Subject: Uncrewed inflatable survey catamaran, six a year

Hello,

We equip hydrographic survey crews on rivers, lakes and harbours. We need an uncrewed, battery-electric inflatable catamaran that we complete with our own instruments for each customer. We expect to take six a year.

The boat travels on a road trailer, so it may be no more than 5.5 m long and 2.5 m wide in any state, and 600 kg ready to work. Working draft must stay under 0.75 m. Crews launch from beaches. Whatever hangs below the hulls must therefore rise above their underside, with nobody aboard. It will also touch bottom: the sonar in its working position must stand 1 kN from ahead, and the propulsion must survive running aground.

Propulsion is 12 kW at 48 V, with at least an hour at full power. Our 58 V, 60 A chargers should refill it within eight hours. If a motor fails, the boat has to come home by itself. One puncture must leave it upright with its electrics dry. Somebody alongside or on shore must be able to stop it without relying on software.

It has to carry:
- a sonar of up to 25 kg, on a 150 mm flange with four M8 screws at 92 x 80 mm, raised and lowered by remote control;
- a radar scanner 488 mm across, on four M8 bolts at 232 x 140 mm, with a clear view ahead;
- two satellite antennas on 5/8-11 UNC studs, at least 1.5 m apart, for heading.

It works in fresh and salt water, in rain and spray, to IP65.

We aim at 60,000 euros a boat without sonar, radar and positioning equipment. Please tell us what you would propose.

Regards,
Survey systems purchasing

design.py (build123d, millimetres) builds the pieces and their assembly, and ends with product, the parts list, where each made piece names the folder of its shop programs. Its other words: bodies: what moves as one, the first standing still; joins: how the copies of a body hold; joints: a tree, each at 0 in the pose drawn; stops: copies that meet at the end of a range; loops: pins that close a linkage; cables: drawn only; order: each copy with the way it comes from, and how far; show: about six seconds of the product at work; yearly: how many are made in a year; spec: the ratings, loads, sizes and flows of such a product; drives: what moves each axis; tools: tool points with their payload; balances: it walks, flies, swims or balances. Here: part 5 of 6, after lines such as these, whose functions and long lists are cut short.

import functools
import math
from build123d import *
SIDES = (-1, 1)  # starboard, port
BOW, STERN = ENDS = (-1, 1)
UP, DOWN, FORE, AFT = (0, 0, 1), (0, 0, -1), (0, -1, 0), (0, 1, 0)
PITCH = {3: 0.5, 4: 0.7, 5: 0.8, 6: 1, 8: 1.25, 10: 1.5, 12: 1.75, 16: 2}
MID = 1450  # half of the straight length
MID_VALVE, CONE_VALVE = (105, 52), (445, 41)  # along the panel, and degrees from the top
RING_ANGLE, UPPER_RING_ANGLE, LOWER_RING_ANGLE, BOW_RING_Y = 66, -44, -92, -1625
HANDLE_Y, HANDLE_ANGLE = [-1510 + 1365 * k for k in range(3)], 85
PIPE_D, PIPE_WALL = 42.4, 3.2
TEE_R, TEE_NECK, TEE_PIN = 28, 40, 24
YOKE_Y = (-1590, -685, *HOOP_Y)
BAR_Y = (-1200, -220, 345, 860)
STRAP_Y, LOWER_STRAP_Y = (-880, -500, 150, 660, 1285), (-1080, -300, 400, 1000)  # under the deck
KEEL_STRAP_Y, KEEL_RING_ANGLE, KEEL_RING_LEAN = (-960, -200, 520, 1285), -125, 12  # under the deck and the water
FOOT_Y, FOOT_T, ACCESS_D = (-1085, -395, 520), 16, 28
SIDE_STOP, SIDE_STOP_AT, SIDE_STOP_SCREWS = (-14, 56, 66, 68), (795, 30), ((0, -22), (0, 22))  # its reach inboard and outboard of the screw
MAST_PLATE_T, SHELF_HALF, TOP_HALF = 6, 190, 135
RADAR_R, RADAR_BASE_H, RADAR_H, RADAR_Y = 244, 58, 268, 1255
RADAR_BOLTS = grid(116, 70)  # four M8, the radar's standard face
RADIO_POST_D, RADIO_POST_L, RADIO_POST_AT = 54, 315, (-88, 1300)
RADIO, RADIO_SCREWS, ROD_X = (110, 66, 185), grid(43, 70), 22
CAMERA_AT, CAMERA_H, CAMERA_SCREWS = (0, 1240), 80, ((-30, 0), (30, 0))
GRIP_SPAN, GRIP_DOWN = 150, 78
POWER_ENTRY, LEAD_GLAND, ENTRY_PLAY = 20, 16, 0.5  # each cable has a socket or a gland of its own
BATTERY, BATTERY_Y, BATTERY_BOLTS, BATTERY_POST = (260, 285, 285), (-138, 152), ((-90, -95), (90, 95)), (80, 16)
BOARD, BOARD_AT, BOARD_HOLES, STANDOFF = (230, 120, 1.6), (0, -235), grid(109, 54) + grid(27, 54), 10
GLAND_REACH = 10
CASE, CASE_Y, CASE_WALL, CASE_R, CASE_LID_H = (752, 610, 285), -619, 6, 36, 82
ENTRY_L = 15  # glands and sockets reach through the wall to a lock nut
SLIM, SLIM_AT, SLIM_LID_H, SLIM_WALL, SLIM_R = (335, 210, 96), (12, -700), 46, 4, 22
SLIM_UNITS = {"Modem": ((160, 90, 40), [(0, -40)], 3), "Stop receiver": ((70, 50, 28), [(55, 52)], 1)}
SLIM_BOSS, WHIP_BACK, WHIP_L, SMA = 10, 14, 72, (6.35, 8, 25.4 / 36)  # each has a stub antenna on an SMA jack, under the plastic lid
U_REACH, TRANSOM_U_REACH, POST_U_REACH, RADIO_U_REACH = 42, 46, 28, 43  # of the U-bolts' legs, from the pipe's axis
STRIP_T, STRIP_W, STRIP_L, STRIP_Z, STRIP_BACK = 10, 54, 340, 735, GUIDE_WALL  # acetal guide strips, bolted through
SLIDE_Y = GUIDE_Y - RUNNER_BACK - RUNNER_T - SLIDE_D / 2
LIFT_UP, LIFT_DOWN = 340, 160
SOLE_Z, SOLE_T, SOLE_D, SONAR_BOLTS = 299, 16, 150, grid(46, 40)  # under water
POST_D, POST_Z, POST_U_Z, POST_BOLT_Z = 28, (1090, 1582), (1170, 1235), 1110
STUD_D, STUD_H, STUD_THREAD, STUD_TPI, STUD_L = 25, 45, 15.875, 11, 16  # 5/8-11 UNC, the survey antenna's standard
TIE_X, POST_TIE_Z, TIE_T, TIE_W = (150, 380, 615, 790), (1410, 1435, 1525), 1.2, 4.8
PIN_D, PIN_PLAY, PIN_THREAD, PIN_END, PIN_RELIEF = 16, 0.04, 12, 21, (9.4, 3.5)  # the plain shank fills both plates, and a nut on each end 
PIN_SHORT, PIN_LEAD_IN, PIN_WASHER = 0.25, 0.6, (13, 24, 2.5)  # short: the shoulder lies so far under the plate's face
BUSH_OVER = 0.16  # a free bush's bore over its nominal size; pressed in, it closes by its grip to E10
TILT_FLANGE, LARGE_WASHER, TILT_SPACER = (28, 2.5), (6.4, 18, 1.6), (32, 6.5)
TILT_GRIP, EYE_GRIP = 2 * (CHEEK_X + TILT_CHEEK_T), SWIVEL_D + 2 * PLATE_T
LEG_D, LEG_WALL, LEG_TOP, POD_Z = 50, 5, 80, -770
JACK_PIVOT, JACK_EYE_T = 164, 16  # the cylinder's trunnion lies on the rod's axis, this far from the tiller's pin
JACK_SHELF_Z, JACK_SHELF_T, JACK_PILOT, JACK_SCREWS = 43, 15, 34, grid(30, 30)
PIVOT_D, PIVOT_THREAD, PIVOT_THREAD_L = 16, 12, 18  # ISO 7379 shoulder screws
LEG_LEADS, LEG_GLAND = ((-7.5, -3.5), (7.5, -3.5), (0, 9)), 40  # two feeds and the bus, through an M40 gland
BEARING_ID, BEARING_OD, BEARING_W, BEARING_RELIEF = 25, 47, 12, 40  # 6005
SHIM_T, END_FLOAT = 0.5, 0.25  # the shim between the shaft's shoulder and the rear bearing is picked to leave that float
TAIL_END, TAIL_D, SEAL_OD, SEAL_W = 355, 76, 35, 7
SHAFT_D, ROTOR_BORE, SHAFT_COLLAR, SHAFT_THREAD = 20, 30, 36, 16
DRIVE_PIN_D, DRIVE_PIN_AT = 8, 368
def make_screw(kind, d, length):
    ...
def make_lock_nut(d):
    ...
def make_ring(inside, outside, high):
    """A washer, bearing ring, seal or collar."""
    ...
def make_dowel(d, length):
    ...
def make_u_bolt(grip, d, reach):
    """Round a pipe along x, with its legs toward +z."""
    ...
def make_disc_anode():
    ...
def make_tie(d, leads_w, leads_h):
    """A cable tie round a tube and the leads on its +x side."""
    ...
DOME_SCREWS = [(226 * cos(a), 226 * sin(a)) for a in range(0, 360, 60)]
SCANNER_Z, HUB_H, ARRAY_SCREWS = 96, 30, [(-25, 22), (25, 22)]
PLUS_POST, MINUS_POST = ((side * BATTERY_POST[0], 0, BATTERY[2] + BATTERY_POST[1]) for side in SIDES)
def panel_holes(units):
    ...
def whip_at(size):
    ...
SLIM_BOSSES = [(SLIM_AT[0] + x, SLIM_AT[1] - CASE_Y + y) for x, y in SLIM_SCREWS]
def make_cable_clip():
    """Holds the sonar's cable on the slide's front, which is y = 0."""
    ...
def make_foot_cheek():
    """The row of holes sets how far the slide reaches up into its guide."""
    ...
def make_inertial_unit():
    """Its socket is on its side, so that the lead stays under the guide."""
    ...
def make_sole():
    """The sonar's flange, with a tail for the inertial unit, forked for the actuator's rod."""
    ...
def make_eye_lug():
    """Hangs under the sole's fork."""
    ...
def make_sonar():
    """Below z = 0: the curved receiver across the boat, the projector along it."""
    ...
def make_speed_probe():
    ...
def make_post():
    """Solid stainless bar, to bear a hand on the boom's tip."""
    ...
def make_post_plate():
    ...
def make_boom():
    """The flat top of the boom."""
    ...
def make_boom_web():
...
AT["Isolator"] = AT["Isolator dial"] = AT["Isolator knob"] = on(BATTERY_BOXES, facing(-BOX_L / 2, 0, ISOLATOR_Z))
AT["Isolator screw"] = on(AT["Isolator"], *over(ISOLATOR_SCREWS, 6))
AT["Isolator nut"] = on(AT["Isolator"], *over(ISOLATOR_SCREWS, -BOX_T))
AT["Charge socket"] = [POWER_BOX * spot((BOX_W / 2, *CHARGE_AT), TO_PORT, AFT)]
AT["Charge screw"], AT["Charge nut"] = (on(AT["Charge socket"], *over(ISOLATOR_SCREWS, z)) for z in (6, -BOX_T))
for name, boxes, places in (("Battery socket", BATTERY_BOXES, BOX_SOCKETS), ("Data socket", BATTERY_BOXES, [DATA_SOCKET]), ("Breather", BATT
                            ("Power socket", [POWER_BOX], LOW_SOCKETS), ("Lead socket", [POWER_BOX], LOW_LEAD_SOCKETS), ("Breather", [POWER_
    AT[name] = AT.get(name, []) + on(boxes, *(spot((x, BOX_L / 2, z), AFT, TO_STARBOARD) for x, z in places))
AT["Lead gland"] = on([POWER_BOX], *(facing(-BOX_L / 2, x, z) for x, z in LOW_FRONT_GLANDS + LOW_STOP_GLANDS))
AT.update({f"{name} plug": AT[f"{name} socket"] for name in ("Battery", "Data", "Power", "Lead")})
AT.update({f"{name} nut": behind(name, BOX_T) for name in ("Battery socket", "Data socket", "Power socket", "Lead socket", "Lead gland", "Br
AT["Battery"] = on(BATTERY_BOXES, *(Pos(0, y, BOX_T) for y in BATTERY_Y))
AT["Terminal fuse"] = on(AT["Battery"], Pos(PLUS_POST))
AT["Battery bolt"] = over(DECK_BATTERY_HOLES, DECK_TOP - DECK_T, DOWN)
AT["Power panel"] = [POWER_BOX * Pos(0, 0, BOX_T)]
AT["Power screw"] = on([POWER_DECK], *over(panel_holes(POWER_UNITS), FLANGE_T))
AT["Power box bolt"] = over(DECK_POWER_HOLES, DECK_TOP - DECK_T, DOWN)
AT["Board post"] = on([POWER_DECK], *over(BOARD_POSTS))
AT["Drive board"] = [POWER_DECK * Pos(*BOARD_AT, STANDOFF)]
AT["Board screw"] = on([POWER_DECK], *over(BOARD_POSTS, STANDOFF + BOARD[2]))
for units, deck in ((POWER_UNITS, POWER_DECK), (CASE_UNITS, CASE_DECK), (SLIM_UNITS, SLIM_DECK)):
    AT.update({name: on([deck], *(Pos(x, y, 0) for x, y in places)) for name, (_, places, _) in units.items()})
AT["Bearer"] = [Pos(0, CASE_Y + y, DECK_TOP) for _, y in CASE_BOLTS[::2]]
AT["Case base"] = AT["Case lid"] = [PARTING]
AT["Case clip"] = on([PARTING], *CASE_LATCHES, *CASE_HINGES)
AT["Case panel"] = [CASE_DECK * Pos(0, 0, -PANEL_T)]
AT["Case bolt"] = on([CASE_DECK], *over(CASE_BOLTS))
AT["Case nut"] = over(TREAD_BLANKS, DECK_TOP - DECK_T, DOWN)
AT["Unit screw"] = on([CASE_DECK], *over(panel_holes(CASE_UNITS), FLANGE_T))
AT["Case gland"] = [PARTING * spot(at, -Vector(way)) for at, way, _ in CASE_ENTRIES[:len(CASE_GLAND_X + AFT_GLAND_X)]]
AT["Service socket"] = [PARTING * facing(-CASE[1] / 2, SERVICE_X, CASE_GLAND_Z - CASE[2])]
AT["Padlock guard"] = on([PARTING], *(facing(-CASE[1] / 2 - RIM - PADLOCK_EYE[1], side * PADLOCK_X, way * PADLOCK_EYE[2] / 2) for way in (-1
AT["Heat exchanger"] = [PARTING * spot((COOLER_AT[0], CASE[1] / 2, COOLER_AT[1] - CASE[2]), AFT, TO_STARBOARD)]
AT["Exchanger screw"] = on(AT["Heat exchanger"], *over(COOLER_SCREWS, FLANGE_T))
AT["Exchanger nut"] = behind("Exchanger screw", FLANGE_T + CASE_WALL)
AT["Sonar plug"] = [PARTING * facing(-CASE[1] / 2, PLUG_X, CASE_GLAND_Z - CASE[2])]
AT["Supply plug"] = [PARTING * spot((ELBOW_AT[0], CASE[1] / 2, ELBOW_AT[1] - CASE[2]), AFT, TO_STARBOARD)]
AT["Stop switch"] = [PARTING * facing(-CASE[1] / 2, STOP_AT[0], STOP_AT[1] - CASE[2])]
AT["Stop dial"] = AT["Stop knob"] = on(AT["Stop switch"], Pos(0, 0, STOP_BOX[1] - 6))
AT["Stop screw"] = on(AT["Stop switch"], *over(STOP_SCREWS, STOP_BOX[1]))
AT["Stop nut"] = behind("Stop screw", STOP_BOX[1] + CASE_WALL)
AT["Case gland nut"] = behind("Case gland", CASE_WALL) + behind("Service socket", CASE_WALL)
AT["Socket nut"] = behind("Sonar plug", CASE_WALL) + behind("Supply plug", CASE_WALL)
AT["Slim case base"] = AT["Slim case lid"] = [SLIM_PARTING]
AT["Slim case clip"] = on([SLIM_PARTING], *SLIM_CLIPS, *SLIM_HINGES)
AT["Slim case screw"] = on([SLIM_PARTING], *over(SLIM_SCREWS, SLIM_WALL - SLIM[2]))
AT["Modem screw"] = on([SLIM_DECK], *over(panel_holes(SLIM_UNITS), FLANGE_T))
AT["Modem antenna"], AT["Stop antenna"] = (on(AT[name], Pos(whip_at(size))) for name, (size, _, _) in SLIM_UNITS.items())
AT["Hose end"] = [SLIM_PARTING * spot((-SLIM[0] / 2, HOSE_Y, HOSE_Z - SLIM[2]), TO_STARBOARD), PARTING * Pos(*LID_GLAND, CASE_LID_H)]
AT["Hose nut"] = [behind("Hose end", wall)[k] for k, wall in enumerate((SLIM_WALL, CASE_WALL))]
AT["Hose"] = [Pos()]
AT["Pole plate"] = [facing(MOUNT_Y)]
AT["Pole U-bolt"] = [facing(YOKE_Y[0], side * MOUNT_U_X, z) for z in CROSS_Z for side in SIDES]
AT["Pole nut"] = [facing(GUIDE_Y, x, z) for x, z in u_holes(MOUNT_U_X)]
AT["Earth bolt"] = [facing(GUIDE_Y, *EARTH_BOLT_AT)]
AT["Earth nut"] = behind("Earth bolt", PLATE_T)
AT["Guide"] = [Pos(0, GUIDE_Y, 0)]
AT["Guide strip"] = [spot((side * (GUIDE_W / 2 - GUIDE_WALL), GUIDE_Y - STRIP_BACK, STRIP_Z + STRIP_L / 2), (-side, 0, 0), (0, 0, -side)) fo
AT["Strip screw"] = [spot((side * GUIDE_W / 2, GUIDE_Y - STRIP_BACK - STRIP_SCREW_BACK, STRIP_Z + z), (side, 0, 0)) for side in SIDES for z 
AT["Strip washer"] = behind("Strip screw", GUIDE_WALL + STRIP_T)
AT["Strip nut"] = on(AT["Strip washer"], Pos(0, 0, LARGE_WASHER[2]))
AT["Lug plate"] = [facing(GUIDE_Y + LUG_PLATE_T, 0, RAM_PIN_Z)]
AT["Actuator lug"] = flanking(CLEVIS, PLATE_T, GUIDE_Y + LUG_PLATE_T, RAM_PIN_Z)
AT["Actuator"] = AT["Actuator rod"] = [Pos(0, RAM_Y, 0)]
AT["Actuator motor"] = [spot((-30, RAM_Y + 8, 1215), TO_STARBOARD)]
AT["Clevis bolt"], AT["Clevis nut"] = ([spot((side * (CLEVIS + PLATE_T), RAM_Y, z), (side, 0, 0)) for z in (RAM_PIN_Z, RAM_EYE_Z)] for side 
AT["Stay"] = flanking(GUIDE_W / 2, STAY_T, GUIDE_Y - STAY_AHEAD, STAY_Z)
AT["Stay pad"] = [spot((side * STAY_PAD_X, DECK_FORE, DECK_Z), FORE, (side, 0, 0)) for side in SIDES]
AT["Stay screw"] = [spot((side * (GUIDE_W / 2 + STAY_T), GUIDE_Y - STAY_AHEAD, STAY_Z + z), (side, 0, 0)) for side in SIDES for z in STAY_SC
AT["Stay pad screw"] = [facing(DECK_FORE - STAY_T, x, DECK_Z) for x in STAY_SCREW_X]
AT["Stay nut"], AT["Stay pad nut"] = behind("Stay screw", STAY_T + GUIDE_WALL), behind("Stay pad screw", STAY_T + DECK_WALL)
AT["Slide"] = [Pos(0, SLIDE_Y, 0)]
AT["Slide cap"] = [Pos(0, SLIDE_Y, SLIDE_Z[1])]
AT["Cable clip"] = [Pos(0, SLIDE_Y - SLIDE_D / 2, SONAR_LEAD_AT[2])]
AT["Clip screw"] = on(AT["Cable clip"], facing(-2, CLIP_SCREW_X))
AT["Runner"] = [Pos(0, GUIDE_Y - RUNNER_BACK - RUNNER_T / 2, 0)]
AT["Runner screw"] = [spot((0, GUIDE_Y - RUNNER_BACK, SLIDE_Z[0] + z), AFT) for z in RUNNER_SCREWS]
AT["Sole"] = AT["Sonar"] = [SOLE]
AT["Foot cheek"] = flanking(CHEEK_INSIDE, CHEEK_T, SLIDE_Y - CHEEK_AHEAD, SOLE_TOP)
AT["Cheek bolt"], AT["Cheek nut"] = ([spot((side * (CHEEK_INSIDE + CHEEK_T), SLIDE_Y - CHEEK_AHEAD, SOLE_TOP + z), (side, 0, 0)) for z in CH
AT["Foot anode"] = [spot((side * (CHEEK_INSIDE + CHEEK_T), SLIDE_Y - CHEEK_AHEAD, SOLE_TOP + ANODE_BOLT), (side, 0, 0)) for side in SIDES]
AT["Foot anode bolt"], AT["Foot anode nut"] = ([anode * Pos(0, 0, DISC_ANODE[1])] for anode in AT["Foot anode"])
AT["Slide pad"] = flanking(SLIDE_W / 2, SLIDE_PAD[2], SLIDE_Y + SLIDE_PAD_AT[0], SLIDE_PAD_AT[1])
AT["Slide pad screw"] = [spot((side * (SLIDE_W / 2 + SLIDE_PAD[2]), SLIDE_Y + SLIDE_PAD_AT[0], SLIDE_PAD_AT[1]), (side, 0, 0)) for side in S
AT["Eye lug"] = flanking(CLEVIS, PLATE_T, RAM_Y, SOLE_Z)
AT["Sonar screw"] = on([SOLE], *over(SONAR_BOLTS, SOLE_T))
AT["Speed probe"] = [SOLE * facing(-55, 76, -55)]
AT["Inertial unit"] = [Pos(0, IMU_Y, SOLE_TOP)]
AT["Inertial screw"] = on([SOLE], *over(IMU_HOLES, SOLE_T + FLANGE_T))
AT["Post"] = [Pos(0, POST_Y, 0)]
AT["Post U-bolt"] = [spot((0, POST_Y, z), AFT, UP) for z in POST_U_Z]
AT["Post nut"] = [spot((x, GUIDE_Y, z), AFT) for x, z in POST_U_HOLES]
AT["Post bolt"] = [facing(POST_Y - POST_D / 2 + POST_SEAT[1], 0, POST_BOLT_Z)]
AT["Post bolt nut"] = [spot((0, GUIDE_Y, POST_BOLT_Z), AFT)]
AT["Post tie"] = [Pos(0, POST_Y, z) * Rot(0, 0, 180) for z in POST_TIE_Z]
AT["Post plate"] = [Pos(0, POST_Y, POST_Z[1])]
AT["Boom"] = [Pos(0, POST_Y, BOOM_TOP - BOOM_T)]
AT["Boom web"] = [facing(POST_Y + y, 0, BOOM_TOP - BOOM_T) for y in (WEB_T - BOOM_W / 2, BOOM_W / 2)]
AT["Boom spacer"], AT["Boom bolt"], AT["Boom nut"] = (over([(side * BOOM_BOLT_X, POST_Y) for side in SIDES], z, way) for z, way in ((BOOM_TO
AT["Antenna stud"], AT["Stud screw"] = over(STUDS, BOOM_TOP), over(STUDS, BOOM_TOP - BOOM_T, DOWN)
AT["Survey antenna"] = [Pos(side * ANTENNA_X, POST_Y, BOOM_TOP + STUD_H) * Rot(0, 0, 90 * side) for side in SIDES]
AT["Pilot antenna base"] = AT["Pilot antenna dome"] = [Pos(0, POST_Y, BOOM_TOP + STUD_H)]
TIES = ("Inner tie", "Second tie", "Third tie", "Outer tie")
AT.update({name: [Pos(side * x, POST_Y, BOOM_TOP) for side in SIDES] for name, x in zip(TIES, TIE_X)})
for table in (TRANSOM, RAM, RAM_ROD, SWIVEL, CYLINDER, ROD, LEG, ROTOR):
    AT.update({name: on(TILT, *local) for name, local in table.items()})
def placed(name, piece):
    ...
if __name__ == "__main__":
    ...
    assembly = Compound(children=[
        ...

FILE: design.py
        *placed("Runner screw", make_screw("button", 6, 12)),  # Runner screw
        *placed("Cable clip", make_cable_clip()),  # Cable clip
        *placed("Clip screw", make_screw("button", 5, 8)),  # Clip screw
        *placed("Sole", make_sole()),  # Sole
        *placed("Foot cheek", make_foot_cheek()),  # Foot cheek
        *placed("Cheek bolt", make_screw("hex", 8, 90)),  # Cheek bolt
        *placed("Cheek nut", make_lock_nut(8)),  # Cheek nut
        *placed("Foot anode", make_disc_anode()),  # Foot anode
        *placed("Foot anode bolt", make_screw("hex", 8, 110)),  # Foot anode bolt
        *placed("Foot anode nut", make_lock_nut(8)),  # Foot anode nut
        *placed("Eye lug", make_eye_lug()),  # Eye lug
        *placed("Sonar", make_sonar()),  # Sonar
        *placed("Sonar screw", make_screw("cap", 8, 30)),  # Sonar screw
        *placed("Speed probe", make_speed_probe()),  # Speed probe
        *placed("Inertial unit", make_inertial_unit()),  # Inertial unit
        *placed("Inertial screw", make_screw("cap", 4, 12)),  # Inertial screw
        *placed("Post", make_post()),  # Post
        *placed("Post U-bolt", make_u_bolt(POST_D, 6, POST_U_REACH)),  # Post U-bolt
        *placed("Post nut", make_lock_nut(6)),  # Post nut
        *placed("Post bolt", make_screw("cap", 8, 40)),  # Post bolt
        *placed("Post bolt nut", make_lock_nut(8)),  # Post bolt nut
        *placed("Post tie", make_tie(POST_D, 18, 6)),  # Post tie
        *placed("Post plate", make_post_plate()),  # Post plate
        *placed("Boom", make_boom()),  # Boom
        *placed("Boom web", make_boom_web()),  # Boom web
        *placed("Boom spacer", make_boom_spacer()),  # Boom spacer
        *placed("Boom bolt", make_screw("hex", 6, 80)),  # Boom bolt
        *placed("Boom nut", make_lock_nut(6)),  # Boom nut
        *placed("Antenna stud", make_antenna_stud()),  # Antenna stud
        *placed("Stud screw", make_screw("cap", 8, 20)),  # Stud screw
        *placed("Survey antenna", make_survey_antenna()),  # Survey antenna
        *placed("Pilot antenna base", make_pilot_antenna_base()),  # Pilot antenna base
        *placed("Pilot antenna dome", make_pilot_antenna_dome()),  # Pilot antenna dome
        *placed("Inner tie", make_boom_tie(TIE_X[0])),  # Inner tie
        *placed("Second tie", make_boom_tie(TIE_X[1])),  # Second tie
        *placed("Third tie", make_boom_tie(TIE_X[2])),  # Third tie
        *placed("Outer tie", make_boom_tie(TIE_X[3])),  # Outer tie
        *placed("Transom plate", make_transom_plate()),  # Transom plate
        *placed("Tilt cheek", make_tilt_cheek()),  # Tilt cheek
        *placed("Thrust pad", make_thrust_pad()),  # Thrust pad
        *placed("Pad washer", make_ring(*LARGE_WASHER)),  # Pad washer
        *placed("Pad screw", make_screw("button", 6, 20)),  # Pad screw
        *placed("Thrust brace", make_thrust_brace()),  # Thrust brace
        *placed("Brace web", make_brace_web()),  # Brace web
        *placed("Deck lug", make_deck_lug()),  # Deck lug
        *placed("Brace bolt", make_screw("hex", 10, 35)),  # Brace bolt
        *placed("Brace nut", make_lock_nut(10)),  # Brace nut
        *placed("Transom U-bolt", make_u_bolt(PIPE_D, 8, TRANSOM_U_REACH)),  # Transom U-bolt
        *placed("Transom nut", make_lock_nut(8)),  # Transom nut
        *placed("Tilt pin", make_pivot_pin(TILT_GRIP)),  # Tilt pin
        *placed("Pin washer", make_ring(*PIN_WASHER)),  # Pin washer
        *placed("Pin nut", make_lock_nut(PIN_THREAD)),  # Pin nut
        *placed("Tilt ram", make_trim_ram()),  # Tilt ram
        *placed("Tilt rod", make_trim_rod()),  # Tilt rod
        *placed("Ram bush", make_ram_bush()),  # Ram bush
        *placed("Ram foot bush", make_ram_bush()),  # Ram foot bush
        *placed("Eye pin", make_pivot_pin(EYE_GRIP)),  # Eye pin
        *placed("Eye washer", make_ring(*PIN_WASHER)),  # Eye washer
        *placed("Eye nut", make_lock_nut(PIN_THREAD)),  # Eye nut
        *placed("Swivel tube", make_swivel_tube()),  # Swivel tube
        *placed("Swivel plate", make_swivel_plate()),  # Swivel plate
        *placed("Tilt spacer", make_tilt_spacer()),  # Tilt spacer
        *placed("Tilt bush", make_tilt_bush()),  # Tilt bush
        *placed("Cylinder shelf", make_jack_shelf()),  # Cylinder shelf
        *placed("Swivel bush", make_swivel_bush()),  # Swivel bush
        *placed("Tiller pin", make_shoulder_screw()),  # Tiller pin
        *placed("Steering foot", make_jack_foot()),  # Steering foot
        *placed("Steering screw", make_screw("cap", 8, 30)),  # Steering screw
        *placed("Steering cylinder", make_jack()),  # Steering cylinder
        *placed("Steering rod", make_jack_rod()),  # Steering rod
        *placed("Eye bush", make_ring(PIVOT_D + BUSH_OVER, PIVOT_D + 2.06, JACK_EYE_T - 1)),  # Eye bush
        *placed("Leg", make_leg()),  # Leg
        *placed("Leg flange", make_leg_flange()),  # Leg flange
        *placed("Flange O-ring", make_face_ring()),  # Flange O-ring
        *placed("Flange bolt", make_screw("hex", 8, 25)),  # Flange bolt
        *placed("Pod body", make_pod_body()),  # Pod body
        *placed("Motor can", make_motor_can()),  # Motor can
        *placed("Pod nose", make_pod_nose()),  # Pod nose
        *placed("Tail cone", make_tail_cone()),  # Tail cone
        *placed("Stator", make_stator()),  # Stator
        *placed("Rotor", make_rotor()),  # Rotor
        *placed("Skeg", make_skeg()),  # Skeg
        *placed("Skeg foot", make_skeg_foot()),  # Skeg foot
        *placed("Skeg bolt", make_screw("hex", 8, 25)),  # Skeg bolt
        *placed("Skeg anode", make_disc_anode()),  # Skeg anode
        *placed("Anode bolt", make_screw("hex", 8, 40)),  # Anode bolt
        *placed("Anode nut", make_lock_nut(8)),  # Anode nut
        *placed("O-ring", make_o_ring()),  # O-ring
        *placed("Pod screw", make_screw("sunk", 5, 16)),  # Pod screw
        *placed("Motor controller", make_controller()),  # Motor controller
        *placed("Controller screw", make_screw("cap", 4, 10)),  # Controller screw
        *placed("Bearing outer ring", make_ring(32.6, BEARING_OD, BEARING_W)),  # Bearing outer ring
        *placed("Bearing inner ring", make_ring(BEARING_ID, 32, BEARING_W)),  # Bearing inner ring
        *placed("Bearing shim", make_ring(BEARING_ID + 0.1, ROTOR_BORE, SHIM_T)),  # Bearing shim
        *placed("Shaft seal", make_ring(SHAFT_D, SEAL_OD, SEAL_W)),  # Shaft seal
        *placed("Fairing", make_fairing()),  # Fairing
        *placed("Leg collar", make_ring(LEG_D, 78, 19)),  # Leg collar
        *placed("Tiller", make_tiller()),  # Tiller
        *placed("Tiller screw", make_screw("cap", 8, 30)),  # Tiller screw
        *placed("Tiller set screw", make_screw("set", 10, 20)),  # Tiller set screw
        *placed("Leg cap", make_leg_cap()),  # Leg cap
        *placed("Leg gland", make_leg_gland()),  # Leg gland
        *placed("Propeller shaft", make_prop_shaft()),  # Propeller shaft
        *placed("Rotor key", make_key()),  # Rotor key
        *placed("Drive pin", make_dowel(DRIVE_PIN_D, 2 * SHAFT_D)),  # Drive pin
        *placed("Propeller", make_propeller()),  # Propeller
        *placed("Propeller washer", make_ring(17, 30, 3)),  # Propeller washer
        *placed("Propeller nut", make_lock_nut(16)),  # Propeller nut
        *placed("Anode", make_anode()),  # Anode
    ])


# ---------------------------------------------------------------- Pieces

ALLOY, SHEET, CAST = "aluminium 6061-T6", "aluminium 5052-H32", "aluminium A380"
BLUE, BLACK, CHARCOAL, WEAR = "#1f9cf0 plastic", "#17181a plastic", "#2b2c2c plastic", "#6e6c76 plastic"
WHITE, RED, YELLOW, GREY, SLATE, DRIVE = "#f2f2f4 plastic", "#c8202c plastic", "#c8b432 plastic", "#68726c paint", "#4a545e paint", "#3a3d42 paint"
BRIGHT, ANODISED, STEEL = "aluminium", "dark grey aluminium", "stainless steel"


def made(name, material, finish, **more):
    return {"folder": name.lower().replace(" ", "_"), "material": material, "finish": finish, **more}


def bought(what, finish, material, grams, threads=()):
    return {"bought": what, "finish": finish, "material": material, "grams": grams, **({"threads": list(threads)} if threads else {})}


def standard(code):
    """Screws and nuts are A4 stainless."""
    return {"bought": code} if code.startswith(("NYLON", "BEARING", "MAGNET")) else {"bought": code, "finish": STEEL, "material": "stainless steel 316"}


def thread(d, start, end, male=False, pitch=None):
    return {"male": male, "d": d, "pitch": pitch or PITCH[d], "from": list(start), "to": list(end)}


def tapped(d, points, mouth, floor):
    return [thread(d, (x, y, mouth), (x, y, floor)) for x, y in points]


def legs(grip, d, reach):
    return [thread(d, (0, way * (grip + d) / 2, reach), (0, way * (grip + d) / 2, reach - 22), True) for way in (-1, 1)]


def gland_thread(d, length):
    return [thread(d, (0, 0, 0), (0, 0, -length), True, 1.5)]


def sma_jack(name):
    foot = Vector(whip_at(SLIM_UNITS[name][0]))
    return [thread(SMA[0], foot, foot + (0, 0, SMA[1]), True, SMA[2])]


def pin_threads(grip):
    (_, tip), _, (_, run_out) = pin_end(grip)[:3]
    return [thread(PIN_THREAD, (0, 0, end * run_out), (0, 0, end * tip), True) for end in ENDS]


TEE_THREAD = [thread(6, (TEE_NECK + TEE_PIN, -17.5, 0), (TEE_NECK + TEE_PIN, 17.5, 0))]
TILT_UNIT = "hydraulic tilt cylinder with its own pump, 24 V 5 A, 6 kN, stroke 100, lock valves, impact relief at 16 kN, manual release, position sensor, IP68"
STEERING_UNIT = "hydraulic steering cylinder with its own pump, 24 V 5 A, 35 x 96, through rod 20, 70 bar, lock and relief valves, position sensor, trunnion foot, IP68"
LIFT_UNIT = "submersible linear actuator 24 V 5 A, 1 kN, stroke 500, worm gear, self-locking screw, limit switches, Hall feedback, IP68"
RAM_BUSH = bought("plain bush 16 x 18 x 25, bore E10 when pressed in", WHITE, "acetal (POM)", 2)
WIDE_WASHER = bought("large washer ISO 7093 M6, A4", STEEL, "stainless steel 316", 3)
ANTENNA_THREAD = [thread(STUD_THREAD, (0, 0, 0), (0, 0, 19), pitch=25.4 / STUD_TPI)]
SMA_PLUG = [thread(SMA[0], (0, 0, 0), (0, 0, SMA[1]), pitch=SMA[2])]
CLINCH_NUT = bought("self-clinching nut M4, knurled", STEEL, "stainless steel 303", 1, [thread(4, (0, 0, 1.8), (0, 0, -2))])
POWER_COUPLER = "keyed single-pole plug and wall socket M20, 250 A, 35 to 50 mm2, touch-proof, coded for each pole and circuit, IP67"
LEAD_COUPLER = "keyed five-pole plug and wall socket M16, 12 A, coded for each circuit, IP67"
LARGE_SOCKET, LARGE_PLUG = bought(POWER_COUPLER, BLACK, "PA6", 40, gland_thread(POWER_ENTRY, GLAND_REACH)), bought(POWER_COUPLER, BLACK, "PA6", 55)
SMALL_SOCKET, SMALL_PLUG = bought(LEAD_COUPLER, BLACK, "PA6", 12, gland_thread(LEAD_GLAND, GLAND_REACH)), bought(LEAD_COUPLER, BLACK, "PA6", 18)
SMALL_GLAND = bought("cable gland M16, clamps 4.5 to 10", BLACK, "PA6", 9, gland_thread(LEAD_GLAND, GLAND_REACH))
LARGE_NUT, SMALL_NUT, VENT_NUT = (bought(f"gland lock nut M{d}", BLACK, "PA6", grams, [thread(d, (0, 0, 0), (0, 0, 6), pitch=1.5)]) for d, grams in ((POWER_ENTRY, 3), (LEAD_GLAND, 2), (12, 1)))
PIECES = {
    "Tube skin": made("Tube skin", "fabric", BLUE),
    "Skin tape": made("Skin tape", "fabric", BLUE),
    "Seam band": made("Seam band", "fabric", BLUE),
    "Right gore": made("Right gore", "fabric", BLUE),
    "Left gore": made("Left gore", "fabric", BLUE),
    "Right valve gore": made("Right valve gore", "fabric", BLUE),
    "Left valve gore": made("Left valve gore", "fabric", BLUE),
    "Gore tape": made("Gore tape", "fabric", BLUE),
    "Lap strip": made("Lap strip", "fabric", BLUE),
    "Bulkhead": made("Bulkhead", "fabric", BLUE),
    "Keel strip": made("Keel strip", "fabric", BLACK),
    "Nose chafer": made("Nose chafer", "fabric", BLACK),
    "Wear strip": made("Wear strip", "fabric", WEAR),
    "Wear end": made("Wear end", "fabric", WEAR),
    "Tip cap": made("Tip cap", "PA12", CHARCOAL),
    "Ring patch": bought("PVC D-ring patch 130", BLUE, "fabric", 45),
    "D-ring": bought("PVC D-ring patch 130", STEEL, "stainless steel 316", 40),
    "Carry handle": bought("PVC raft carry handle", BLUE, "fabric", 140),
    "Valve": bought("raft fill valve with 0.25 bar relief", "#a8a8a4 plastic", "PVC", 70),
    "Tow patch": bought("PVC tow ring patch 150 x 90", BLACK, "fabric", 45),
    "Tow eye": bought("PVC tow ring patch 150 x 90", STEEL, "stainless steel 316", 14),
    "Rail": made("Rail", ALLOY, BRIGHT),
    "Rail plug": bought("end plug for 42.4 pipe", "black rubber", "rubber EPDM", 20),
    "Yoke arm": made("Yoke arm", ALLOY, BRIGHT),
    "Upper cross tube": made("Upper cross tube", ALLOY, BRIGHT),
    "Lower cross tube": made("Lower cross tube", ALLOY, BRIGHT),
    "Cross bar": made("Cross bar", ALLOY, BRIGHT),
    "Yoke tee": bought("raft frame clamp tee for 42.4 pipe", BRIGHT, ALLOY, 380, TEE_THREAD),
    "Bar tee": bought("raft frame clamp tee for 42.4 pipe", BRIGHT, ALLOY, 380, TEE_THREAD),
    "Yoke screw": standard("ISO7380 M6x30"),
    "Bar screw": standard("ISO7380 M6x30"),
    "Rail strap": bought("cam strap 25 wide with buckle, 2.5 kN", WEAR, "fabric", 75),
    "Lower strap": bought("cam strap 25 wide with buckle, 2.5 kN, short", YELLOW, "fabric", 70),
    "Keel strap": bought("cam strap 25 wide with buckle, 2.5 kN, short", BLACK, "fabric", 70),
    "Deck side": made("Deck side", ALLOY, BRIGHT),
    "Deck front": made("Deck front", ALLOY, BRIGHT),
    "Deck back": made("Deck back", ALLOY, BRIGHT),
    "Deck beam": made("Deck beam", ALLOY, BRIGHT),
    "Front plate": made("Front plate", SHEET, BRIGHT),
    "Aft plate": made("Aft plate", SHEET, BRIGHT),
    "Access collar": made("Access collar", ALLOY, BRIGHT),
    "Deck eye": bought("eye bolt M6 x 16", STEEL, "stainless steel 316", 18, [thread(6, (0, 0, 0), (0, 0, -16), True)]),
    "Deck eye nut": standard("ISO7040 M6"),
    "Side stop": bought("latching stop button in a sealed housing with gland, direct-opening contact 24 V 3 A, IP67", "#c8b432 paint", CAST, 330, tapped(5, SIDE_STOP_SCREWS, 0, 12)),
    "Side stop button": bought("latching stop button in a sealed housing with gland, direct-opening contact 24 V 3 A, IP67", RED, "PC", 25),
    "Side stop screw": standard("ISO4762 M5x16"),
    "Deck foot": made("Deck foot", ALLOY, BRIGHT),
    "Foot screw": standard("ISO4762 M6x25"),
    "Deck screw": standard("ISO4762 M8x16"),
    "Lower hoop": made("Lower hoop", "aluminium 6061-T4", BRIGHT),
    "Upper hoop": made("Upper hoop", "aluminium 6061-T4", BRIGHT),
    "Rung": made("Rung", ALLOY, BRIGHT),
    "Gusset": made("Gusset", SHEET, BRIGHT),
    "Shelf": made("Shelf", SHEET, BRIGHT),
    "Top plate": made("Top plate", SHEET, BRIGHT),
    "Radio plate": made("Radio plate", SHEET, BRIGHT),
    "Radio post": made("Radio post", ALLOY, BRIGHT),
    "Post plug": bought("end plug for 54 tube", "#c8c8c8 plastic", "rubber EPDM", 25),
    "Grommet": bought("grommet 24 x 17", "black rubber", "rubber EPDM", 3),
    "Radio": bought("mesh radio 24 V 20 W IP67", BLACK, CAST, 1300, [*tapped(5, RADIO_SCREWS, 0, 12), *(thread(16, (s * ROD_X, RADIO[2] / 2 + 14, RADIO[1] - 20), (s * ROD_X, RADIO[2] / 2, RADIO[1] - 20), True, 1.06) for s in SIDES)]),
    "Radio screw": standard("ISO4762 M5x16"),
    "Radio U-bolt": bought("U-bolt M6 for 54 tube", STEEL, "stainless steel 316", 40, legs(RADIO_POST_D, 6, RADIO_U_REACH)),
    "Radio nut": standard("ISO7040 M6"),
    "Rod antenna": bought("omni antenna 2.4 GHz, N plug", BLACK, "ASA", 160, [thread(16, (0, 0, 0), (0, 0, 12), pitch=1.06)]),
    "Camera bracket": made("Camera bracket", SHEET, SLATE),
    "Camera": bought("turret camera 24 V 5 W IP67", WHITE, CAST, 480, tapped(5, CAMERA_SCREWS, 0, 12)),
    "Camera window": bought("turret camera 24 V 5 W IP67", BLACK, "glass", 15),
    "Camera screw": standard("ISO4762 M5x12"),
    "Bracket screw": standard("ISO4762 M5x10"),
    "Radar base": bought("radar scanner with motor 24 V 20 W", "#8a9096 plastic", "ASA", 4200, tapped(8, RADAR_BOLTS, 0, 18)),
    "Radar hub": bought("radar scanner with motor 24 V 20 W", BRIGHT, CAST, 350, tapped(5, ARRAY_SCREWS, HUB_H, HUB_H - 14)),
    "Radar array": bought("radar horn array 380", BRIGHT, SHEET, 1150),
    "Array screw": standard("ISO4762 M5x12"),
    "Radar dome": bought("radome 488", WHITE, "ASA", 1700, tapped(5, DOME_SCREWS, 0, 12)),
    "Dome screw": standard("ISO4762 M5x20"),
    "Radar bolt": standard("ISO4017 M8x20"),
    "Air probe": bought("air temperature probe Pt1000 on an M6 stud, with its lead", BLACK, "PA6", 20, [thread(6, (0, 0, 0), (0, 0, -MAST_PLATE_T), True)]),
    "Mast tie": bought("cable tie 4.8", BLACK, "PA6", 2),
    "Leg tie": bought("cable tie 4.8", BLACK, "PA6", 2),
    "Battery tray": made("Battery tray", SHEET, GREY),
    "Power tray": made("Power tray", SHEET, GREY),
    "Battery box side": made("Battery box side", SHEET, GREY),
    "Power box side": made("Power box side", SHEET, GREY),
    "Charge side": made("Charge side", SHEET, GREY),
    "Lid": made("Lid", SHEET, GREY),
    "Lid gasket": made("Lid gasket", "foam", "black rubber"),
    "Toggle latch": bought("toggle latch clip 100", STEEL, "stainless steel 316", 60),
    "Latch keeper": bought("latch keeper 20", STEEL, "stainless steel 316", 18),
    "Top latch": bought("cam latch clip 80, worked from above", STEEL, "stainless steel 316", 85),
    "Latch screw": standard("ISO7380 M4x8"),
    "Latch nut": CLINCH_NUT,
    "Isolator nut": CLINCH_NUT,
    "Grip": bought("bridge handle 150", BLACK, "PA6-GF30", 70, tapped(6, [(s * GRIP_SPAN / 2, 0) for s in SIDES], 0, 14)),
    "Grip screw": standard("ISO7380 M6x12"),
    "Isolator": bought("battery isolator switch 48 V 275 A", BLACK, "PC", 160),
    "Isolator dial": bought("battery isolator switch 48 V 275 A", "#b8bcc0 plastic", "PC", 15),
    "Isolator knob": bought("battery isolator switch 48 V 275 A", BLACK, "PC", 25),
    "Isolator screw": standard("ISO4762 M4x12"),
    "Charge socket": bought("keyed charge socket 58 V 80 A with cap, IP67", BLACK, "PA6", 220),
    "Charge screw": standard("ISO4762 M4x12"),
    "Charge nut": CLINCH_NUT,
    "Battery socket": LARGE_SOCKET,
    "Battery plug": LARGE_PLUG,
    "Battery socket nut": LARGE_NUT,
    "Power socket": LARGE_SOCKET,
    "Power plug": LARGE_PLUG,
    "Power socket nut": LARGE_NUT,
    "Data socket": SMALL_SOCKET,
    "Data plug": SMALL_PLUG,
    "Data socket nut": SMALL_NUT,
    "Lead socket": SMALL_SOCKET,
    "Lead plug": SMALL_PLUG,
    "Lead socket nut": SMALL_NUT,
    "Lead gland": SMALL_GLAND,
    "Lead gland nut": SMALL_NUT,
    "Breather": bought("membrane breather vent M12", BLACK, "PA6", 3, gland_thread(12, 10)),
    "Breather nut": VENT_NUT,
    "Drain valve": bought("one-way drain valve M12", BLACK, "PA6", 3, gland_thread(12, 10)),
    "Drain valve nut": VENT_NUT,
    "Battery": bought("LiFePO4 battery 51.2 V 90 Ah with BMS protection, thermistor and isolated CAN", "#23405c plastic", "ABS", 38000, [*tapped(8, BATTERY_BOLTS, 0, 20), thread(8, PLUS_POST, Vector(PLUS_POST) - (0, 0, 14))]),
    "Terminal fuse": bought("terminal fuse 58 V 100 A on an M8 stud", RED, "copper", 45, [thread(8, (0, 0, 0), (0, 0, -12), True)]),
    "Battery bolt": standard("ISO4017 M8x20"),
    "Power panel": made("Power panel", SHEET, BRIGHT),
    "Power screw": standard("ISO4762 M4x8"),
    "Power box bolt": standard("ISO4017 M6x16"),
    "Contactor": bought("contactor 48 V 250 A with precharge, coil 24 V", BLACK, CAST, 480),
    "Main fuse": bought("fuse 58 V 160 A in holder", RED, CAST, 220),
    "Busbar": bought("busbar 48 V 400 A, seven studs", BLACK, CAST, 450),
    "Supply fuse": bought("fuse 58 V 30 A in holder", RED, CAST, 50),
    "Charge fuse": bought("fuse 58 V 80 A in holder", RED, CAST, 110),
    "Drive converter": bought("isolated DC-DC converter 48 V to 24 V 40 A", BRIGHT, CAST, 1700),
    "Board post": bought("hexagon spacer M3 x 10, male and female", STEEL, "stainless steel 303", 2, [thread(3, (0, 0, 0), (0, 0, -5), True), thread(3, (0, 0, STANDOFF), (0, 0, STANDOFF - 7))]),
    "Drive board": made("Drive board", "FR4", "#1c6b3a plastic"),
    "Board screw": standard("ISO4762 M3x6"),
    "Bearer": made("Bearer", "HDPE", "#c4c6c8 plastic"),
    "Case base": bought("transport case 750 x 610, base, drilled", CHARCOAL, "PP", 9500),
    "Case lid": bought("transport case 750 x 610, lid with seal, drilled", CHARCOAL, "PP", 4800, tapped(6, SLIM_BOSSES, CASE_LID_H, CASE_LID_H - 14)),
    "Case clip": bought("case latch clip 40", CHARCOAL, "ABS", 30),
    "Padlock guard": bought("padlock guard clip 24", STEEL, "stainless steel 316", 4),
    "Case panel": made("Case panel", SHEET, BRIGHT),
    "Case bolt": standard("ISO4017 M8x80"),
    "Case nut": standard("ISO7040 M8"),
    "Unit screw": standard("ISO4762 M4x8"),
    "Survey computer": bought("fanless survey computer 24 V 45 W", SLATE, CAST, 3200),
    "Sonar interface": bought("sonar interface unit 24 V 70 W", "#2c5f8a paint", CAST, 3400),
    "Satellite receiver": bought("dual-antenna GNSS receiver 12 V 6 W", "#d8b020 paint", CAST, 900),
    "Network switch": bought("Ethernet switch 24 V, ten ports with passive PoE, 60 W", SLATE, CAST, 350),
    "Autopilot": bought("autopilot with GNSS and CAN 12 V 3 W", "#e07020 plastic", CAST, 110),
    "Converter 24 V": bought("isolated DC-DC converter 48 V to 24 V 20 A", BRIGHT, CAST, 1200),
    "Converter 12 V": bought("isolated DC-DC converter 48 V to 12 V 10 A", BRIGHT, CAST, 1000),

    "Fuse block": bought("blade fuse block 58 V, 30 A, two ways: 10 and 5 A", BLACK, CAST, 180),
    "Fuse block 24 V": bought("blade fuse block, five ways: 2, 5, 5, 10 and 2 A", BLACK, CAST, 160),
    "Fuse block 12 V": bought("blade fuse block, three ways of 2 A", BLACK, CAST, 110),
    "Terminal block": bought("plug-in terminal block, 7 multipole sockets, 15 A", "#8a9096 plastic", CAST, 120),
    "Fan": bought("fan 12 V 2 W on a foot", BLACK, "PBT-GF30", 80),
    "Leak sensor": bought("leak sensor 12 V", BLACK, CAST, 15),
    "Heat exchanger": bought("heat-pipe cabinet cooler with two fans, 24 V 12 W, 12 W/K, IP66", BRIGHT, ALLOY, 2100),
    "Exchanger screw": standard("ISO4762 M4x16"),
    "Exchanger nut": standard("ISO10511 M4"),
    "Case gland": bought("cable gland M16, clamps 4.5 to 10, long thread", BLACK, "PA6", 10, gland_thread(LEAD_GLAND, ENTRY_L)),
    "Case gland nut": SMALL_NUT,
    "Socket nut": bought("gland lock nut M32", BLACK, "PA6", 8, [thread(32, (0, 0, 0), (0, 0, 6), pitch=1.5)]),
    "Service socket": bought("sealed Ethernet socket M16 with cap, IP67", BLACK, "PA6", 20, gland_thread(LEAD_GLAND, ENTRY_L)),
    "Sonar plug": bought("sealed multipole plug and socket M32", RED, "PA6", 160, gland_thread(32, ENTRY_L)),
    "Supply plug": bought("sealed angle plug and socket M32, 48 V 30 A", CHARCOAL, "PA6", 240, gland_thread(32, ENTRY_L)),
    "Stop switch": bought("latching stop switch 48 V 275 A", BLACK, "PC", 160),
    "Stop dial": bought("latching stop switch 48 V 275 A", "#1fa868 plastic", "PC", 15),
    "Stop knob": bought("latching stop switch 48 V 275 A", RED, "PC", 25),
    "Stop screw": standard("ISO4762 M4x35"),
    "Stop nut": standard("ISO10511 M4"),
    "Slim case base": bought("transport case 335 x 210, base, drilled", CHARCOAL, "PP", 1100, tapped(4, panel_holes(SLIM_UNITS), SLIM_WALL + SLIM_BOSS - SLIM[2], SLIM_WALL - SLIM[2])),
    "Slim case lid": bought("transport case 335 x 210, lid with seal", CHARCOAL, "PP", 600),
    "Slim case clip": bought("case latch clip 40, low", CHARCOAL, "ABS", 15),
    "Slim case screw": standard("ISO7380 M6x16"),
    "Modem": bought("backup radio modem 868 MHz, 24 V 5 W", SLATE, CAST, 600, sma_jack("Modem")),
    "Modem antenna": bought("stub antenna 868 MHz, SMA plug", BLACK, "ABS", 9, SMA_PLUG),
    "Stop receiver": bought("radio stop receiver 433 MHz, 24 V 2 W, two safety relays in series that open on stop or loss of signal, 3 A", YELLOW, "ABS", 140, sma_jack("Stop receiver")),
    "Stop antenna": bought("stub antenna 433 MHz, SMA plug", BLACK, "ABS", 9, SMA_PLUG),
    "Modem screw": standard("ISO4762 M4x12"),
    "Hose end": bought("conduit fitting M32", BLACK, "PA6", 30, gland_thread(32, ENTRY_L)),
    "Hose nut": bought("gland lock nut M32", BLACK, "PA6", 8, [thread(32, (0, 0, 0), (0, 0, 6), pitch=1.5)]),
    "Hose": {**bought("corrugated conduit hose 32", "#7c828a plastic", "PA6", 70), "flexible": True},
    "Pole plate": made("Pole plate", SHEET, SLATE),
    "Pole U-bolt": bought("U-bolt M8 for 42.4 pipe", STEEL, "stainless steel 316", 65, legs(PIPE_D, 8, U_REACH)),
    "Pole nut": standard("ISO7040 M8"),
    "Earth bolt": standard("ISO4017 M8x25"),
    "Earth nut": standard("ISO7040 M8"),
    "Guide": made("Guide", ALLOY, SLATE),
    "Guide strip": made("Guide strip", "acetal (POM)", WHITE),
    "Strip screw": standard("ISO7380 M6x25"),
    "Strip washer": WIDE_WASHER,
    "Strip nut": standard("ISO7040 M6"),
    "Lug plate": made("Lug plate", SHEET, SLATE),
    "Actuator lug": made("Actuator lug", SHEET, SLATE),
    "Actuator": bought(LIFT_UNIT, BRIGHT, ALLOY, 3300),
    "Actuator motor": bought(LIFT_UNIT, BLACK, "steel DC01", 1300),
    "Actuator rod": bought(LIFT_UNIT, STEEL, "stainless steel 316", 1200),
    "Clevis bolt": standard("ISO4017 M10x65"),
    "Clevis nut": standard("ISO7040 M10"),
    "Stay": made("Stay", SHEET, SLATE),
    "Stay pad": made("Stay pad", SHEET, SLATE),
    "Stay screw": standard("ISO4017 M6x20"),
    "Stay nut": standard("ISO7040 M6"),
    "Stay pad screw": standard("ISO4017 M6x20"),
    "Stay pad nut": standard("ISO7040 M6"),
    "Slide": made("Slide", ALLOY, SLATE),
    "Slide cap": made("Slide cap", SHEET, SLATE),
    "Slide pad": made("Slide pad", "acetal (POM)", WHITE),
    "Slide pad screw": standard("ISO7380 M5x16"),
    "Runner": made("Runner", ALLOY, ANODISED),
    "Runner screw": standard("ISO7380 M6x12"),
    "Cable clip": bought("cable clip 14", BLACK, "PA6", 4),
    "Clip screw": standard("ISO7380 M5x8"),
    "Sole": made("Sole", SHEET, SLATE),
    "Foot cheek": made("Foot cheek", SHEET, SLATE),
    "Cheek bolt": standard("ISO4017 M8x90"),
    "Cheek nut": standard("ISO7040 M8"),
    "Foot anode": bought("zinc disc anode 47", "zinc", "zinc", 85),
    "Foot anode bolt": standard("ISO4017 M8x110"),
    "Foot anode nut": standard("ISO7040 M8"),
    "Eye lug": made("Eye lug", SHEET, SLATE),
    "Sonar": bought("multibeam sonar head 24 V 60 W", BLACK, CAST, 7500, [*tapped(8, SONAR_BOLTS, 0, -18), thread(16, (76, -55, -55), (76, -41, -55), pitch=1.5)]),
    "Sonar screw": standard("ISO4762 M8x30"),
    "Speed probe": bought("sound-speed probe", STEEL, "titanium grade 2", 250, gland_thread(16, 12)),
    "Inertial unit": bought("submersible inertial unit 24 V 5 W", "#2c5f8a paint", "titanium grade 2", 700),
    "Inertial screw": standard("ISO4762 M4x12"),
    "Post": made("Post", "stainless steel 316", SLATE),
    "Post U-bolt": bought("U-bolt M6 for 28 bar", STEEL, "stainless steel 316", 24, legs(POST_D, 6, POST_U_REACH)),
    "Post nut": standard("ISO7040 M6"),
    "Post bolt": standard("ISO4762 M8x40"),
    "Post bolt nut": standard("ISO7040 M8"),
    "Post tie": bought("cable tie 4.8", BLACK, "PA6", 2),
    "Post plate": made("Post plate", "stainless steel 316", SLATE),
    "Boom": made("Boom", SHEET, BRIGHT),
    "Boom web": made("Boom web", SHEET, BRIGHT),
    "Boom spacer": made("Boom spacer", ALLOY, BRIGHT),
    "Boom bolt": standard("ISO4017 M6x80"),
    "Boom nut": standard("ISO7040 M6"),
    "Antenna stud": made("Antenna stud", ALLOY, BRIGHT, threads=[thread(STUD_THREAD, (0, 0, STUD_H + STUD_RELIEF), (0, 0, STUD_H + STUD_L), True, 25.4 / STUD_TPI)]),
    "Stud screw": standard("ISO4762 M8x20"),
    "Survey antenna": bought("GNSS survey antenna, 5/8-11 socket, TNC", "#ecebdc plastic", "ASA", 450, ANTENNA_THREAD),
    "Pilot antenna base": bought("GNSS marine antenna, 5/8-11 socket, TNC", BLACK, CAST, 420, ANTENNA_THREAD),
    "Pilot antenna dome": bought("GNSS marine antenna, 5/8-11 socket, TNC", WHITE, "ASA", 200),
    "Inner tie": bought("cable tie 4.8", BLACK, "PA6", 2),
    "Second tie": bought("cable tie 4.8", BLACK, "PA6", 2),
    "Third tie": bought("cable tie 4.8", BLACK, "PA6", 2),
    "Outer tie": bought("cable tie 4.8", BLACK, "PA6", 2),
    "Transom plate": made("Transom plate", SHEET, BRIGHT),
    "Tilt cheek": made("Tilt cheek", SHEET, BRIGHT),
    "Thrust pad": made("Thrust pad", "acetal (POM)", BLACK),
    "Pad washer": WIDE_WASHER,
    "Pad screw": standard("ISO7380 M6x20"),
    "Thrust brace": made("Thrust brace", SHEET, BRIGHT),
    "Brace web": made("Brace web", SHEET, BRIGHT),
    "Deck lug": made("Deck lug", SHEET, BRIGHT),
    "Brace bolt": standard("ISO4017 M10x35"),
    "Brace nut": standard("ISO7040 M10"),
    "Transom U-bolt": bought("U-bolt M8 for 42.4 pipe, long", STEEL, "stainless steel 316", 68, legs(PIPE_D, 8, TRANSOM_U_REACH)),
    "Transom nut": standard("ISO7040 M8"),
    "Tilt pin": made("Tilt pin", "stainless steel 316", STEEL, threads=pin_threads(TILT_GRIP)),
    "Pin washer": standard("ISO7089 M12"),
    "Pin nut": standard("ISO7040 M12"),
    "Tilt ram": bought(TILT_UNIT, BLACK, CAST, 3900),
    "Tilt rod": bought(TILT_UNIT, STEEL, "stainless steel 316", 700),
    "Ram bush": RAM_BUSH,
    "Ram foot bush": RAM_BUSH,
    "Eye pin": made("Eye pin", "stainless steel 316", STEEL, threads=pin_threads(EYE_GRIP)),
    "Eye washer": standard("ISO7089 M12"),
    "Eye nut": standard("ISO7040 M12"),
    "Swivel tube": made("Swivel tube", ALLOY, DRIVE),
    "Swivel plate": made("Swivel plate", SHEET, DRIVE),
    "Tilt spacer": made("Tilt spacer", ALLOY, DRIVE),
    "Tilt bush": bought("flanged plain bush 16 x 20 x 32, flange 28 x 2.5, bore E10 when pressed in", WHITE, "acetal (POM)", 6.5),
    "Cylinder shelf": made("Cylinder shelf", SHEET, DRIVE),
    "Swivel bush": made("Swivel bush", "acetal (POM)", WHITE),
    "Tiller pin": bought("shoulder screw ISO 7379 16 x 16", STEEL, "stainless steel 316", 75, [thread(PIVOT_THREAD, (0, 0, 0), (0, 0, -PIVOT_THREAD_L), True)]),
    "Steering foot": bought(STEERING_UNIT, BLACK, ALLOY, 400, tapped(8, [(JACK_PIVOT + x, y) for x, y in JACK_SCREWS], JACK_SEAT, -JACK_BLOCK)),
    "Steering screw": standard("ISO4762 M8x30"),
    "Steering cylinder": bought(STEERING_UNIT, BLACK, ALLOY, 3300),
    "Steering rod": bought(STEERING_UNIT, STEEL, "stainless steel 316", 800),
    "Eye bush": bought("plain bush 16 x 18 x 15, bore E10 when pressed in", WHITE, "acetal (POM)", 1),
    "Leg": made("Leg", ALLOY, DRIVE),
    "Leg flange": made("Leg flange", SHEET, DRIVE),
    "Flange O-ring": bought("O-ring 46 x 2.5", "black rubber", "rubber NBR", 1),
    "Flange bolt": standard("ISO4017 M8x25"),
    "Pod body": made("Pod body", ALLOY, DRIVE),
    "Motor can": made("Motor can", ALLOY, DRIVE),
    "Pod nose": made("Pod nose", ALLOY, DRIVE),
    "Tail cone": made("Tail cone", ALLOY, DRIVE),
    "Stator": bought("frameless brushless motor 48 V 6 kW, 44 N m, with Hall sensors", "copper", "electrical steel M270-35A", 8200),
    "Rotor": bought("frameless brushless motor 48 V 6 kW, 44 N m, with Hall sensors", STEEL, "electrical steel M270-35A", 5200),
    "Skeg": made("Skeg", SHEET, DRIVE),
    "Skeg foot": made("Skeg foot", SHEET, DRIVE),
    "Skeg bolt": standard("ISO4017 M8x25"),
    "Skeg anode": bought("zinc disc anode 47", "zinc", "zinc", 85),
    "Anode bolt": standard("ISO4017 M8x40"),
    "Anode nut": standard("ISO7040 M8"),
    "O-ring": bought("O-ring 126 x 3", "black rubber", "rubber NBR", 4),
    "Pod screw": standard("ISO10642 M5x16"),
    "Motor controller": bought("brushless motor controller 48 V 200 A, isolated CAN, leak probe", "#1c6b3a plastic", ALLOY, 650),
    "Controller screw": standard("ISO4762 M4x10"),
    "Bearing outer ring": standard("BEARING 6005"),
    "Bearing inner ring": standard("BEARING 6005"),
    "Bearing shim": bought("shim washer 25 x 30 x 0.5", STEEL, "spring steel", 1),
    "Shaft seal": bought("radial shaft seal 20 x 35 x 7", "black rubber", "rubber NBR", 9),
    "Fairing": made("Fairing", "PA12", CHARCOAL),
    "Leg collar": bought("slit clamp collar 50 x 78 x 19 with its screw", BRIGHT, ALLOY, 150),
    "Tiller": made("Tiller", ALLOY, ANODISED),
    "Tiller screw": standard("ISO4762 M8x30"),
    "Tiller set screw": standard("ISO4026 M10x20"),
    "Leg cap": made("Leg cap", ALLOY, ANODISED, threads=[thread(LEG_GLAND, (0, 0, CAP_TOP), (0, 0, CAP_TOP - CAP_THREAD_L), pitch=1.5)]),
    "Leg gland": bought("cable gland M40 with an insert for 2 x 12 and 1 x 5", BLACK, "PA6", 55, gland_thread(LEG_GLAND, GLAND_REACH)),
    "Propeller shaft": made("Propeller shaft", "stainless steel 316", STEEL),
    "Rotor key": bought("parallel key DIN 6885 A 8 x 7 x 50", STEEL, "stainless steel 316", 21),
    "Drive pin": standard("ISO2338 8x40"),
    "Propeller": bought("propeller 320 x 250, three blades", CHARCOAL, "PA6-GF30", 520),
    "Propeller washer": standard("ISO7089 M16"),
    "Propeller nut": standard("ISO7040 M16"),
    "Anode": bought("zinc shaft anode M16", "zinc", "zinc", 260, [thread(16, (0, 0, 0), (0, 0, 22))]),
}


# ---------------------------------------------------------------- Bodies, joins and joints


def every(*names):
    return [f"{name}-{k + 1}" for name in names for k in range(len(AT[name]))]


def share(k, parts, *names):
    """The k-th of that many equal shares of each piece's copies."""
    return [copy for name in names for copy in every(name)[k * len(AT[name]) // parts:(k + 1) * len(AT[name]) // parts]]


def half(k, *names):
    """The copies on the starboard (0) or the port (1) side."""
    return share(k, 2, *names)


def where(copy):
    name, _, number = copy.rpartition("-")
    return Plane(AT[name][int(number) - 1])


def join(how, many, few):
    """Joins each of many to its share of few."""
    many, few = (every(x) if isinstance(x, str) else x for x in (many, few))
    return [[copy, few[k * len(few) // len(many)], how] for k, copy in enumerate(many)]


# Starboard bow and stern, then port bow and stern
INNER_GORES = ["Right valve gore-1", "Left valve gore-1", "Left valve gore-2", "Right valve gore-2"]
OUTER_GORES = ["Left gore-1", "Right gore-1", "Right gore-2", "Left gore-2"]


def panel(k, y, angle):
    return f"Tube skin-{k + 1}" if abs(y) <= MID else (OUTER_GORES if angle > 0 else INNER_GORES)[2 * k + (y > 0)]


def rings_at(stations, at=UPPER_RING_ANGLE):
    """The inboard D-rings at those places along both tubes."""
    return [ring for ring, (y, angle, _, _) in zip(every("D-ring"), 2 * RINGS) if y in stations and angle == at]


# The fabric's laps are bonded; all welds are TIG, the deck plates' and the brace webs' in stitches.
# Nuts on screws have a nylon insert. Screws in tapped metal take threadlocker. The paint is masked under the anodes, and where leg and skeg meet the pod.
# Whatever passes through the wall or floor of a box or case is bedded in marine sealant.
JOINS = [
    *(pair for name in ("Skin tape", "Seam band", "Bulkhead", "Keel strip", "Wear strip") for pair in join("glue", name, "Tube skin")), *join("glue", "Bulkhead", "Skin tape"),
    *join("glue", "Lap strip", "Seam band"), *join("glue", "Lap strip", "Gore tape"), *join("glue", every("Lap strip")[::2], "Skin tape"),
    *(pair for name in ("Seam band", "Gore tape", "Nose chafer", "Wear end", "Tip cap") for gores in (INNER_GORES, OUTER_GORES) for pair in join("glue", name, gores)),
    *join("glue", "Tow patch", "Nose chafer"), *join("glue", "Ring patch", [panel(k, y, angle) for k in (0, 1) for y, angle, _, _ in RINGS]),
    *join("glue", "Carry handle", [panel(k, y, HANDLE_ANGLE) for k in (0, 1) for y in HANDLE_Y]),
    *join("glue", "Valve", [panel(k, y, -CONE_VALVE[1]) for k in (0, 1) for y in (-2 * MID, 0, 2 * MID)]),
    *join("tie", "Rail strap", every("Rail")[:2]), *join("tie", "Rail strap", rings_at(STRAP_Y)),
    *join("tie", "Lower strap", every("Rail")[2:]), *join("tie", "Lower strap", rings_at(LOWER_STRAP_Y)),
    *join("tie", "Keel strap", every("Rail")[2:]), *join("tie", "Keel strap", rings_at(KEEL_STRAP_Y, KEEL_RING_ANGLE)),
    *join("weld", "Yoke arm", "Upper cross tube"), *join("weld", "Yoke arm", "Lower cross tube"),
    *join("clamp", "Yoke tee", ["Rail-1", "Rail-3", "Rail-2", "Rail-4"] * len(YOKE_Y)), *join("clamp", "Bar tee", every("Rail")[:2] * len(BAR_Y)),
    *join("press", "Rail plug", "Rail"), *join("clamp", "Deck foot", every("Rail")[:2] * len(FOOT_Y)),
    *([side, other, "weld"] for side in every("Deck side") for other in every("Deck front", "Deck back", "Deck beam", "Front plate", "Aft plate")),
    *join("weld", ["Deck front-1", "Deck beam-1", "Deck beam-2"], "Front plate"), *join("weld", ["Deck beam-2", "Deck beam-3", "Deck back-1"], "Aft plate"), *join("weld", "Deck lug", ["Deck beam-2"]),
    *join("weld", "Access collar", "Deck side"),
    *join("weld", every("Yoke arm")[4:], "Lower hoop"), *join("weld", "Upper hoop", "Lower hoop"),
    *([hoop, other, "weld"] for hoop in every("Lower hoop") for other in every("Rung", "Shelf")),
    *([hoop, other, "weld"] for hoop in every("Upper hoop") for other in every("Gusset", "Top plate")),
    *join("tie", "Mast tie", ["Lower hoop-2", "Upper hoop-2"]), *join("tie", "Leg tie", ["Lower hoop-2"]), *join("tie", "Post tie", "Post"), *join("press", ["Hose-1"] * 2, "Hose end"),
    *join("weld", "Radio post", "Top plate"), *join("press", "Post plug", "Radio post"), *join("snap", "Grommet", every("Shelf", "Top plate")),
    *join("weld", "Battery box side", "Battery tray"), *join("weld", every("Power box side", "Charge side"), "Power tray"), *join("glue", "Lid gasket", "Lid"),
    *join("clamp", "Toggle latch", "Lid"), *join("clamp", ["Top latch-1"] * 2, ["Lid-3", "Latch keeper-1"]),
    *join("press", "Latch nut", every("Battery box side", "Power box side", "Charge side")), *join("press", "Isolator nut", "Battery tray"), *join("press", "Charge nut", "Charge side"),
    *join("press", "Eye bush", "Steering rod"), *join("press", "Ram bush", "Tilt rod"), *join("press", "Ram foot bush", "Tilt ram"), *join("press", "Tilt bush", "Tilt spacer"),
    *join("clamp", "Padlock guard", every("Case base", "Case lid")),
    *join("clamp", "Case clip", "Case base"), *join("clamp", "Case clip", "Case lid"), *join("clamp", "Slim case clip", "Slim case base"), *join("clamp", "Slim case clip", "Slim case lid"),
    *join("weld", every("Pole plate", "Lug plate"), "Guide"), *join("weld", "Actuator lug", "Lug plate"), *join("weld", "Stay pad", "Stay"), *join("weld", "Slide cap", "Slide"),
    *join("weld", every("Foot cheek", "Eye lug"), "Sole"), *join("weld", "Post plate", "Post"), *join("weld", "Boom web", "Boom"), *join("tie", every(*TIES), "Boom"),
    *join("weld", "Tilt cheek", "Transom plate"), *join("weld", "Thrust brace", "Transom plate"), *join("weld", "Thrust brace", "Brace web"),
    *join("weld", "Swivel plate", "Swivel tube"), *join("weld", "Swivel plate", "Tilt spacer"), *join("weld", "Cylinder shelf", "Swivel tube"),
    *join("press", "Swivel bush", "Swivel tube"), *join("weld", "Leg flange", "Leg"), *join("weld", "Skeg", "Skeg foot"), *join("glue", "Stator", "Motor can"),
    *join("press", "Bearing inner ring", "Propeller shaft"),
    *join("press", "Shaft seal", "Tail cone"), *join("glue", "Rotor", "Propeller shaft"), *join("glue", "Fairing", "Leg"), *join("clamp", "Leg collar", "Leg"),
    *join("clamp", "Tiller", "Leg"), *join("glue", "Leg cap", "Leg"),
]

HANDS = ("starboard", "port")
BODIES = {
    "hull": every("Rail"),
    "sonar slide": [*every("Slide", "Slide cap", "Runner", "Runner screw", "Sole", "Foot cheek", "Cheek bolt", "Cheek nut", "Eye lug", "Sonar", "Sonar screw",
                           "Speed probe", "Inertial unit", "Inertial screw", "Actuator rod", "Cable clip", "Clip screw",
                           "Foot anode", "Foot anode bolt", "Foot anode nut", "Slide pad", "Slide pad screw"), "Clevis bolt-2", "Clevis nut-2"],
    "scanner": every("Radar hub", "Radar array", "Array screw"),
}
JOINTS = [
    {"name": "lift", "type": "slide", "on": "hull", "moves": "sonar slide", "at": [0, SLIDE_Y, STRIP_Z + STRIP_L / 2], "axis": UP, "range": [-LIFT_DOWN, LIFT_UP]},
    {"name": "radar", "type": "hinge", "on": "hull", "moves": "scanner", "at": [0, RADAR_Y, SHELF_TOP + SCANNER_Z], "axis": UP},
]
STOPS = [{"joint": "lift", "at": end, "between": ["Actuator rod-1", "Actuator-1"]} for end in (-LIFT_DOWN, LIFT_UP)]
LOOPS = []
DRIVES = [
    {"joint": "lift", "by": ["Actuator-1", "Actuator rod-1"], "rated": 1000, "peak": 1500, "speed": 15, "brake": True},  # its screw locks itself
    {"joint": "radar", "by": ["Radar base-1", "Radar hub-1"], "rated": 0.5, "peak": 1, "speed": 216},
]
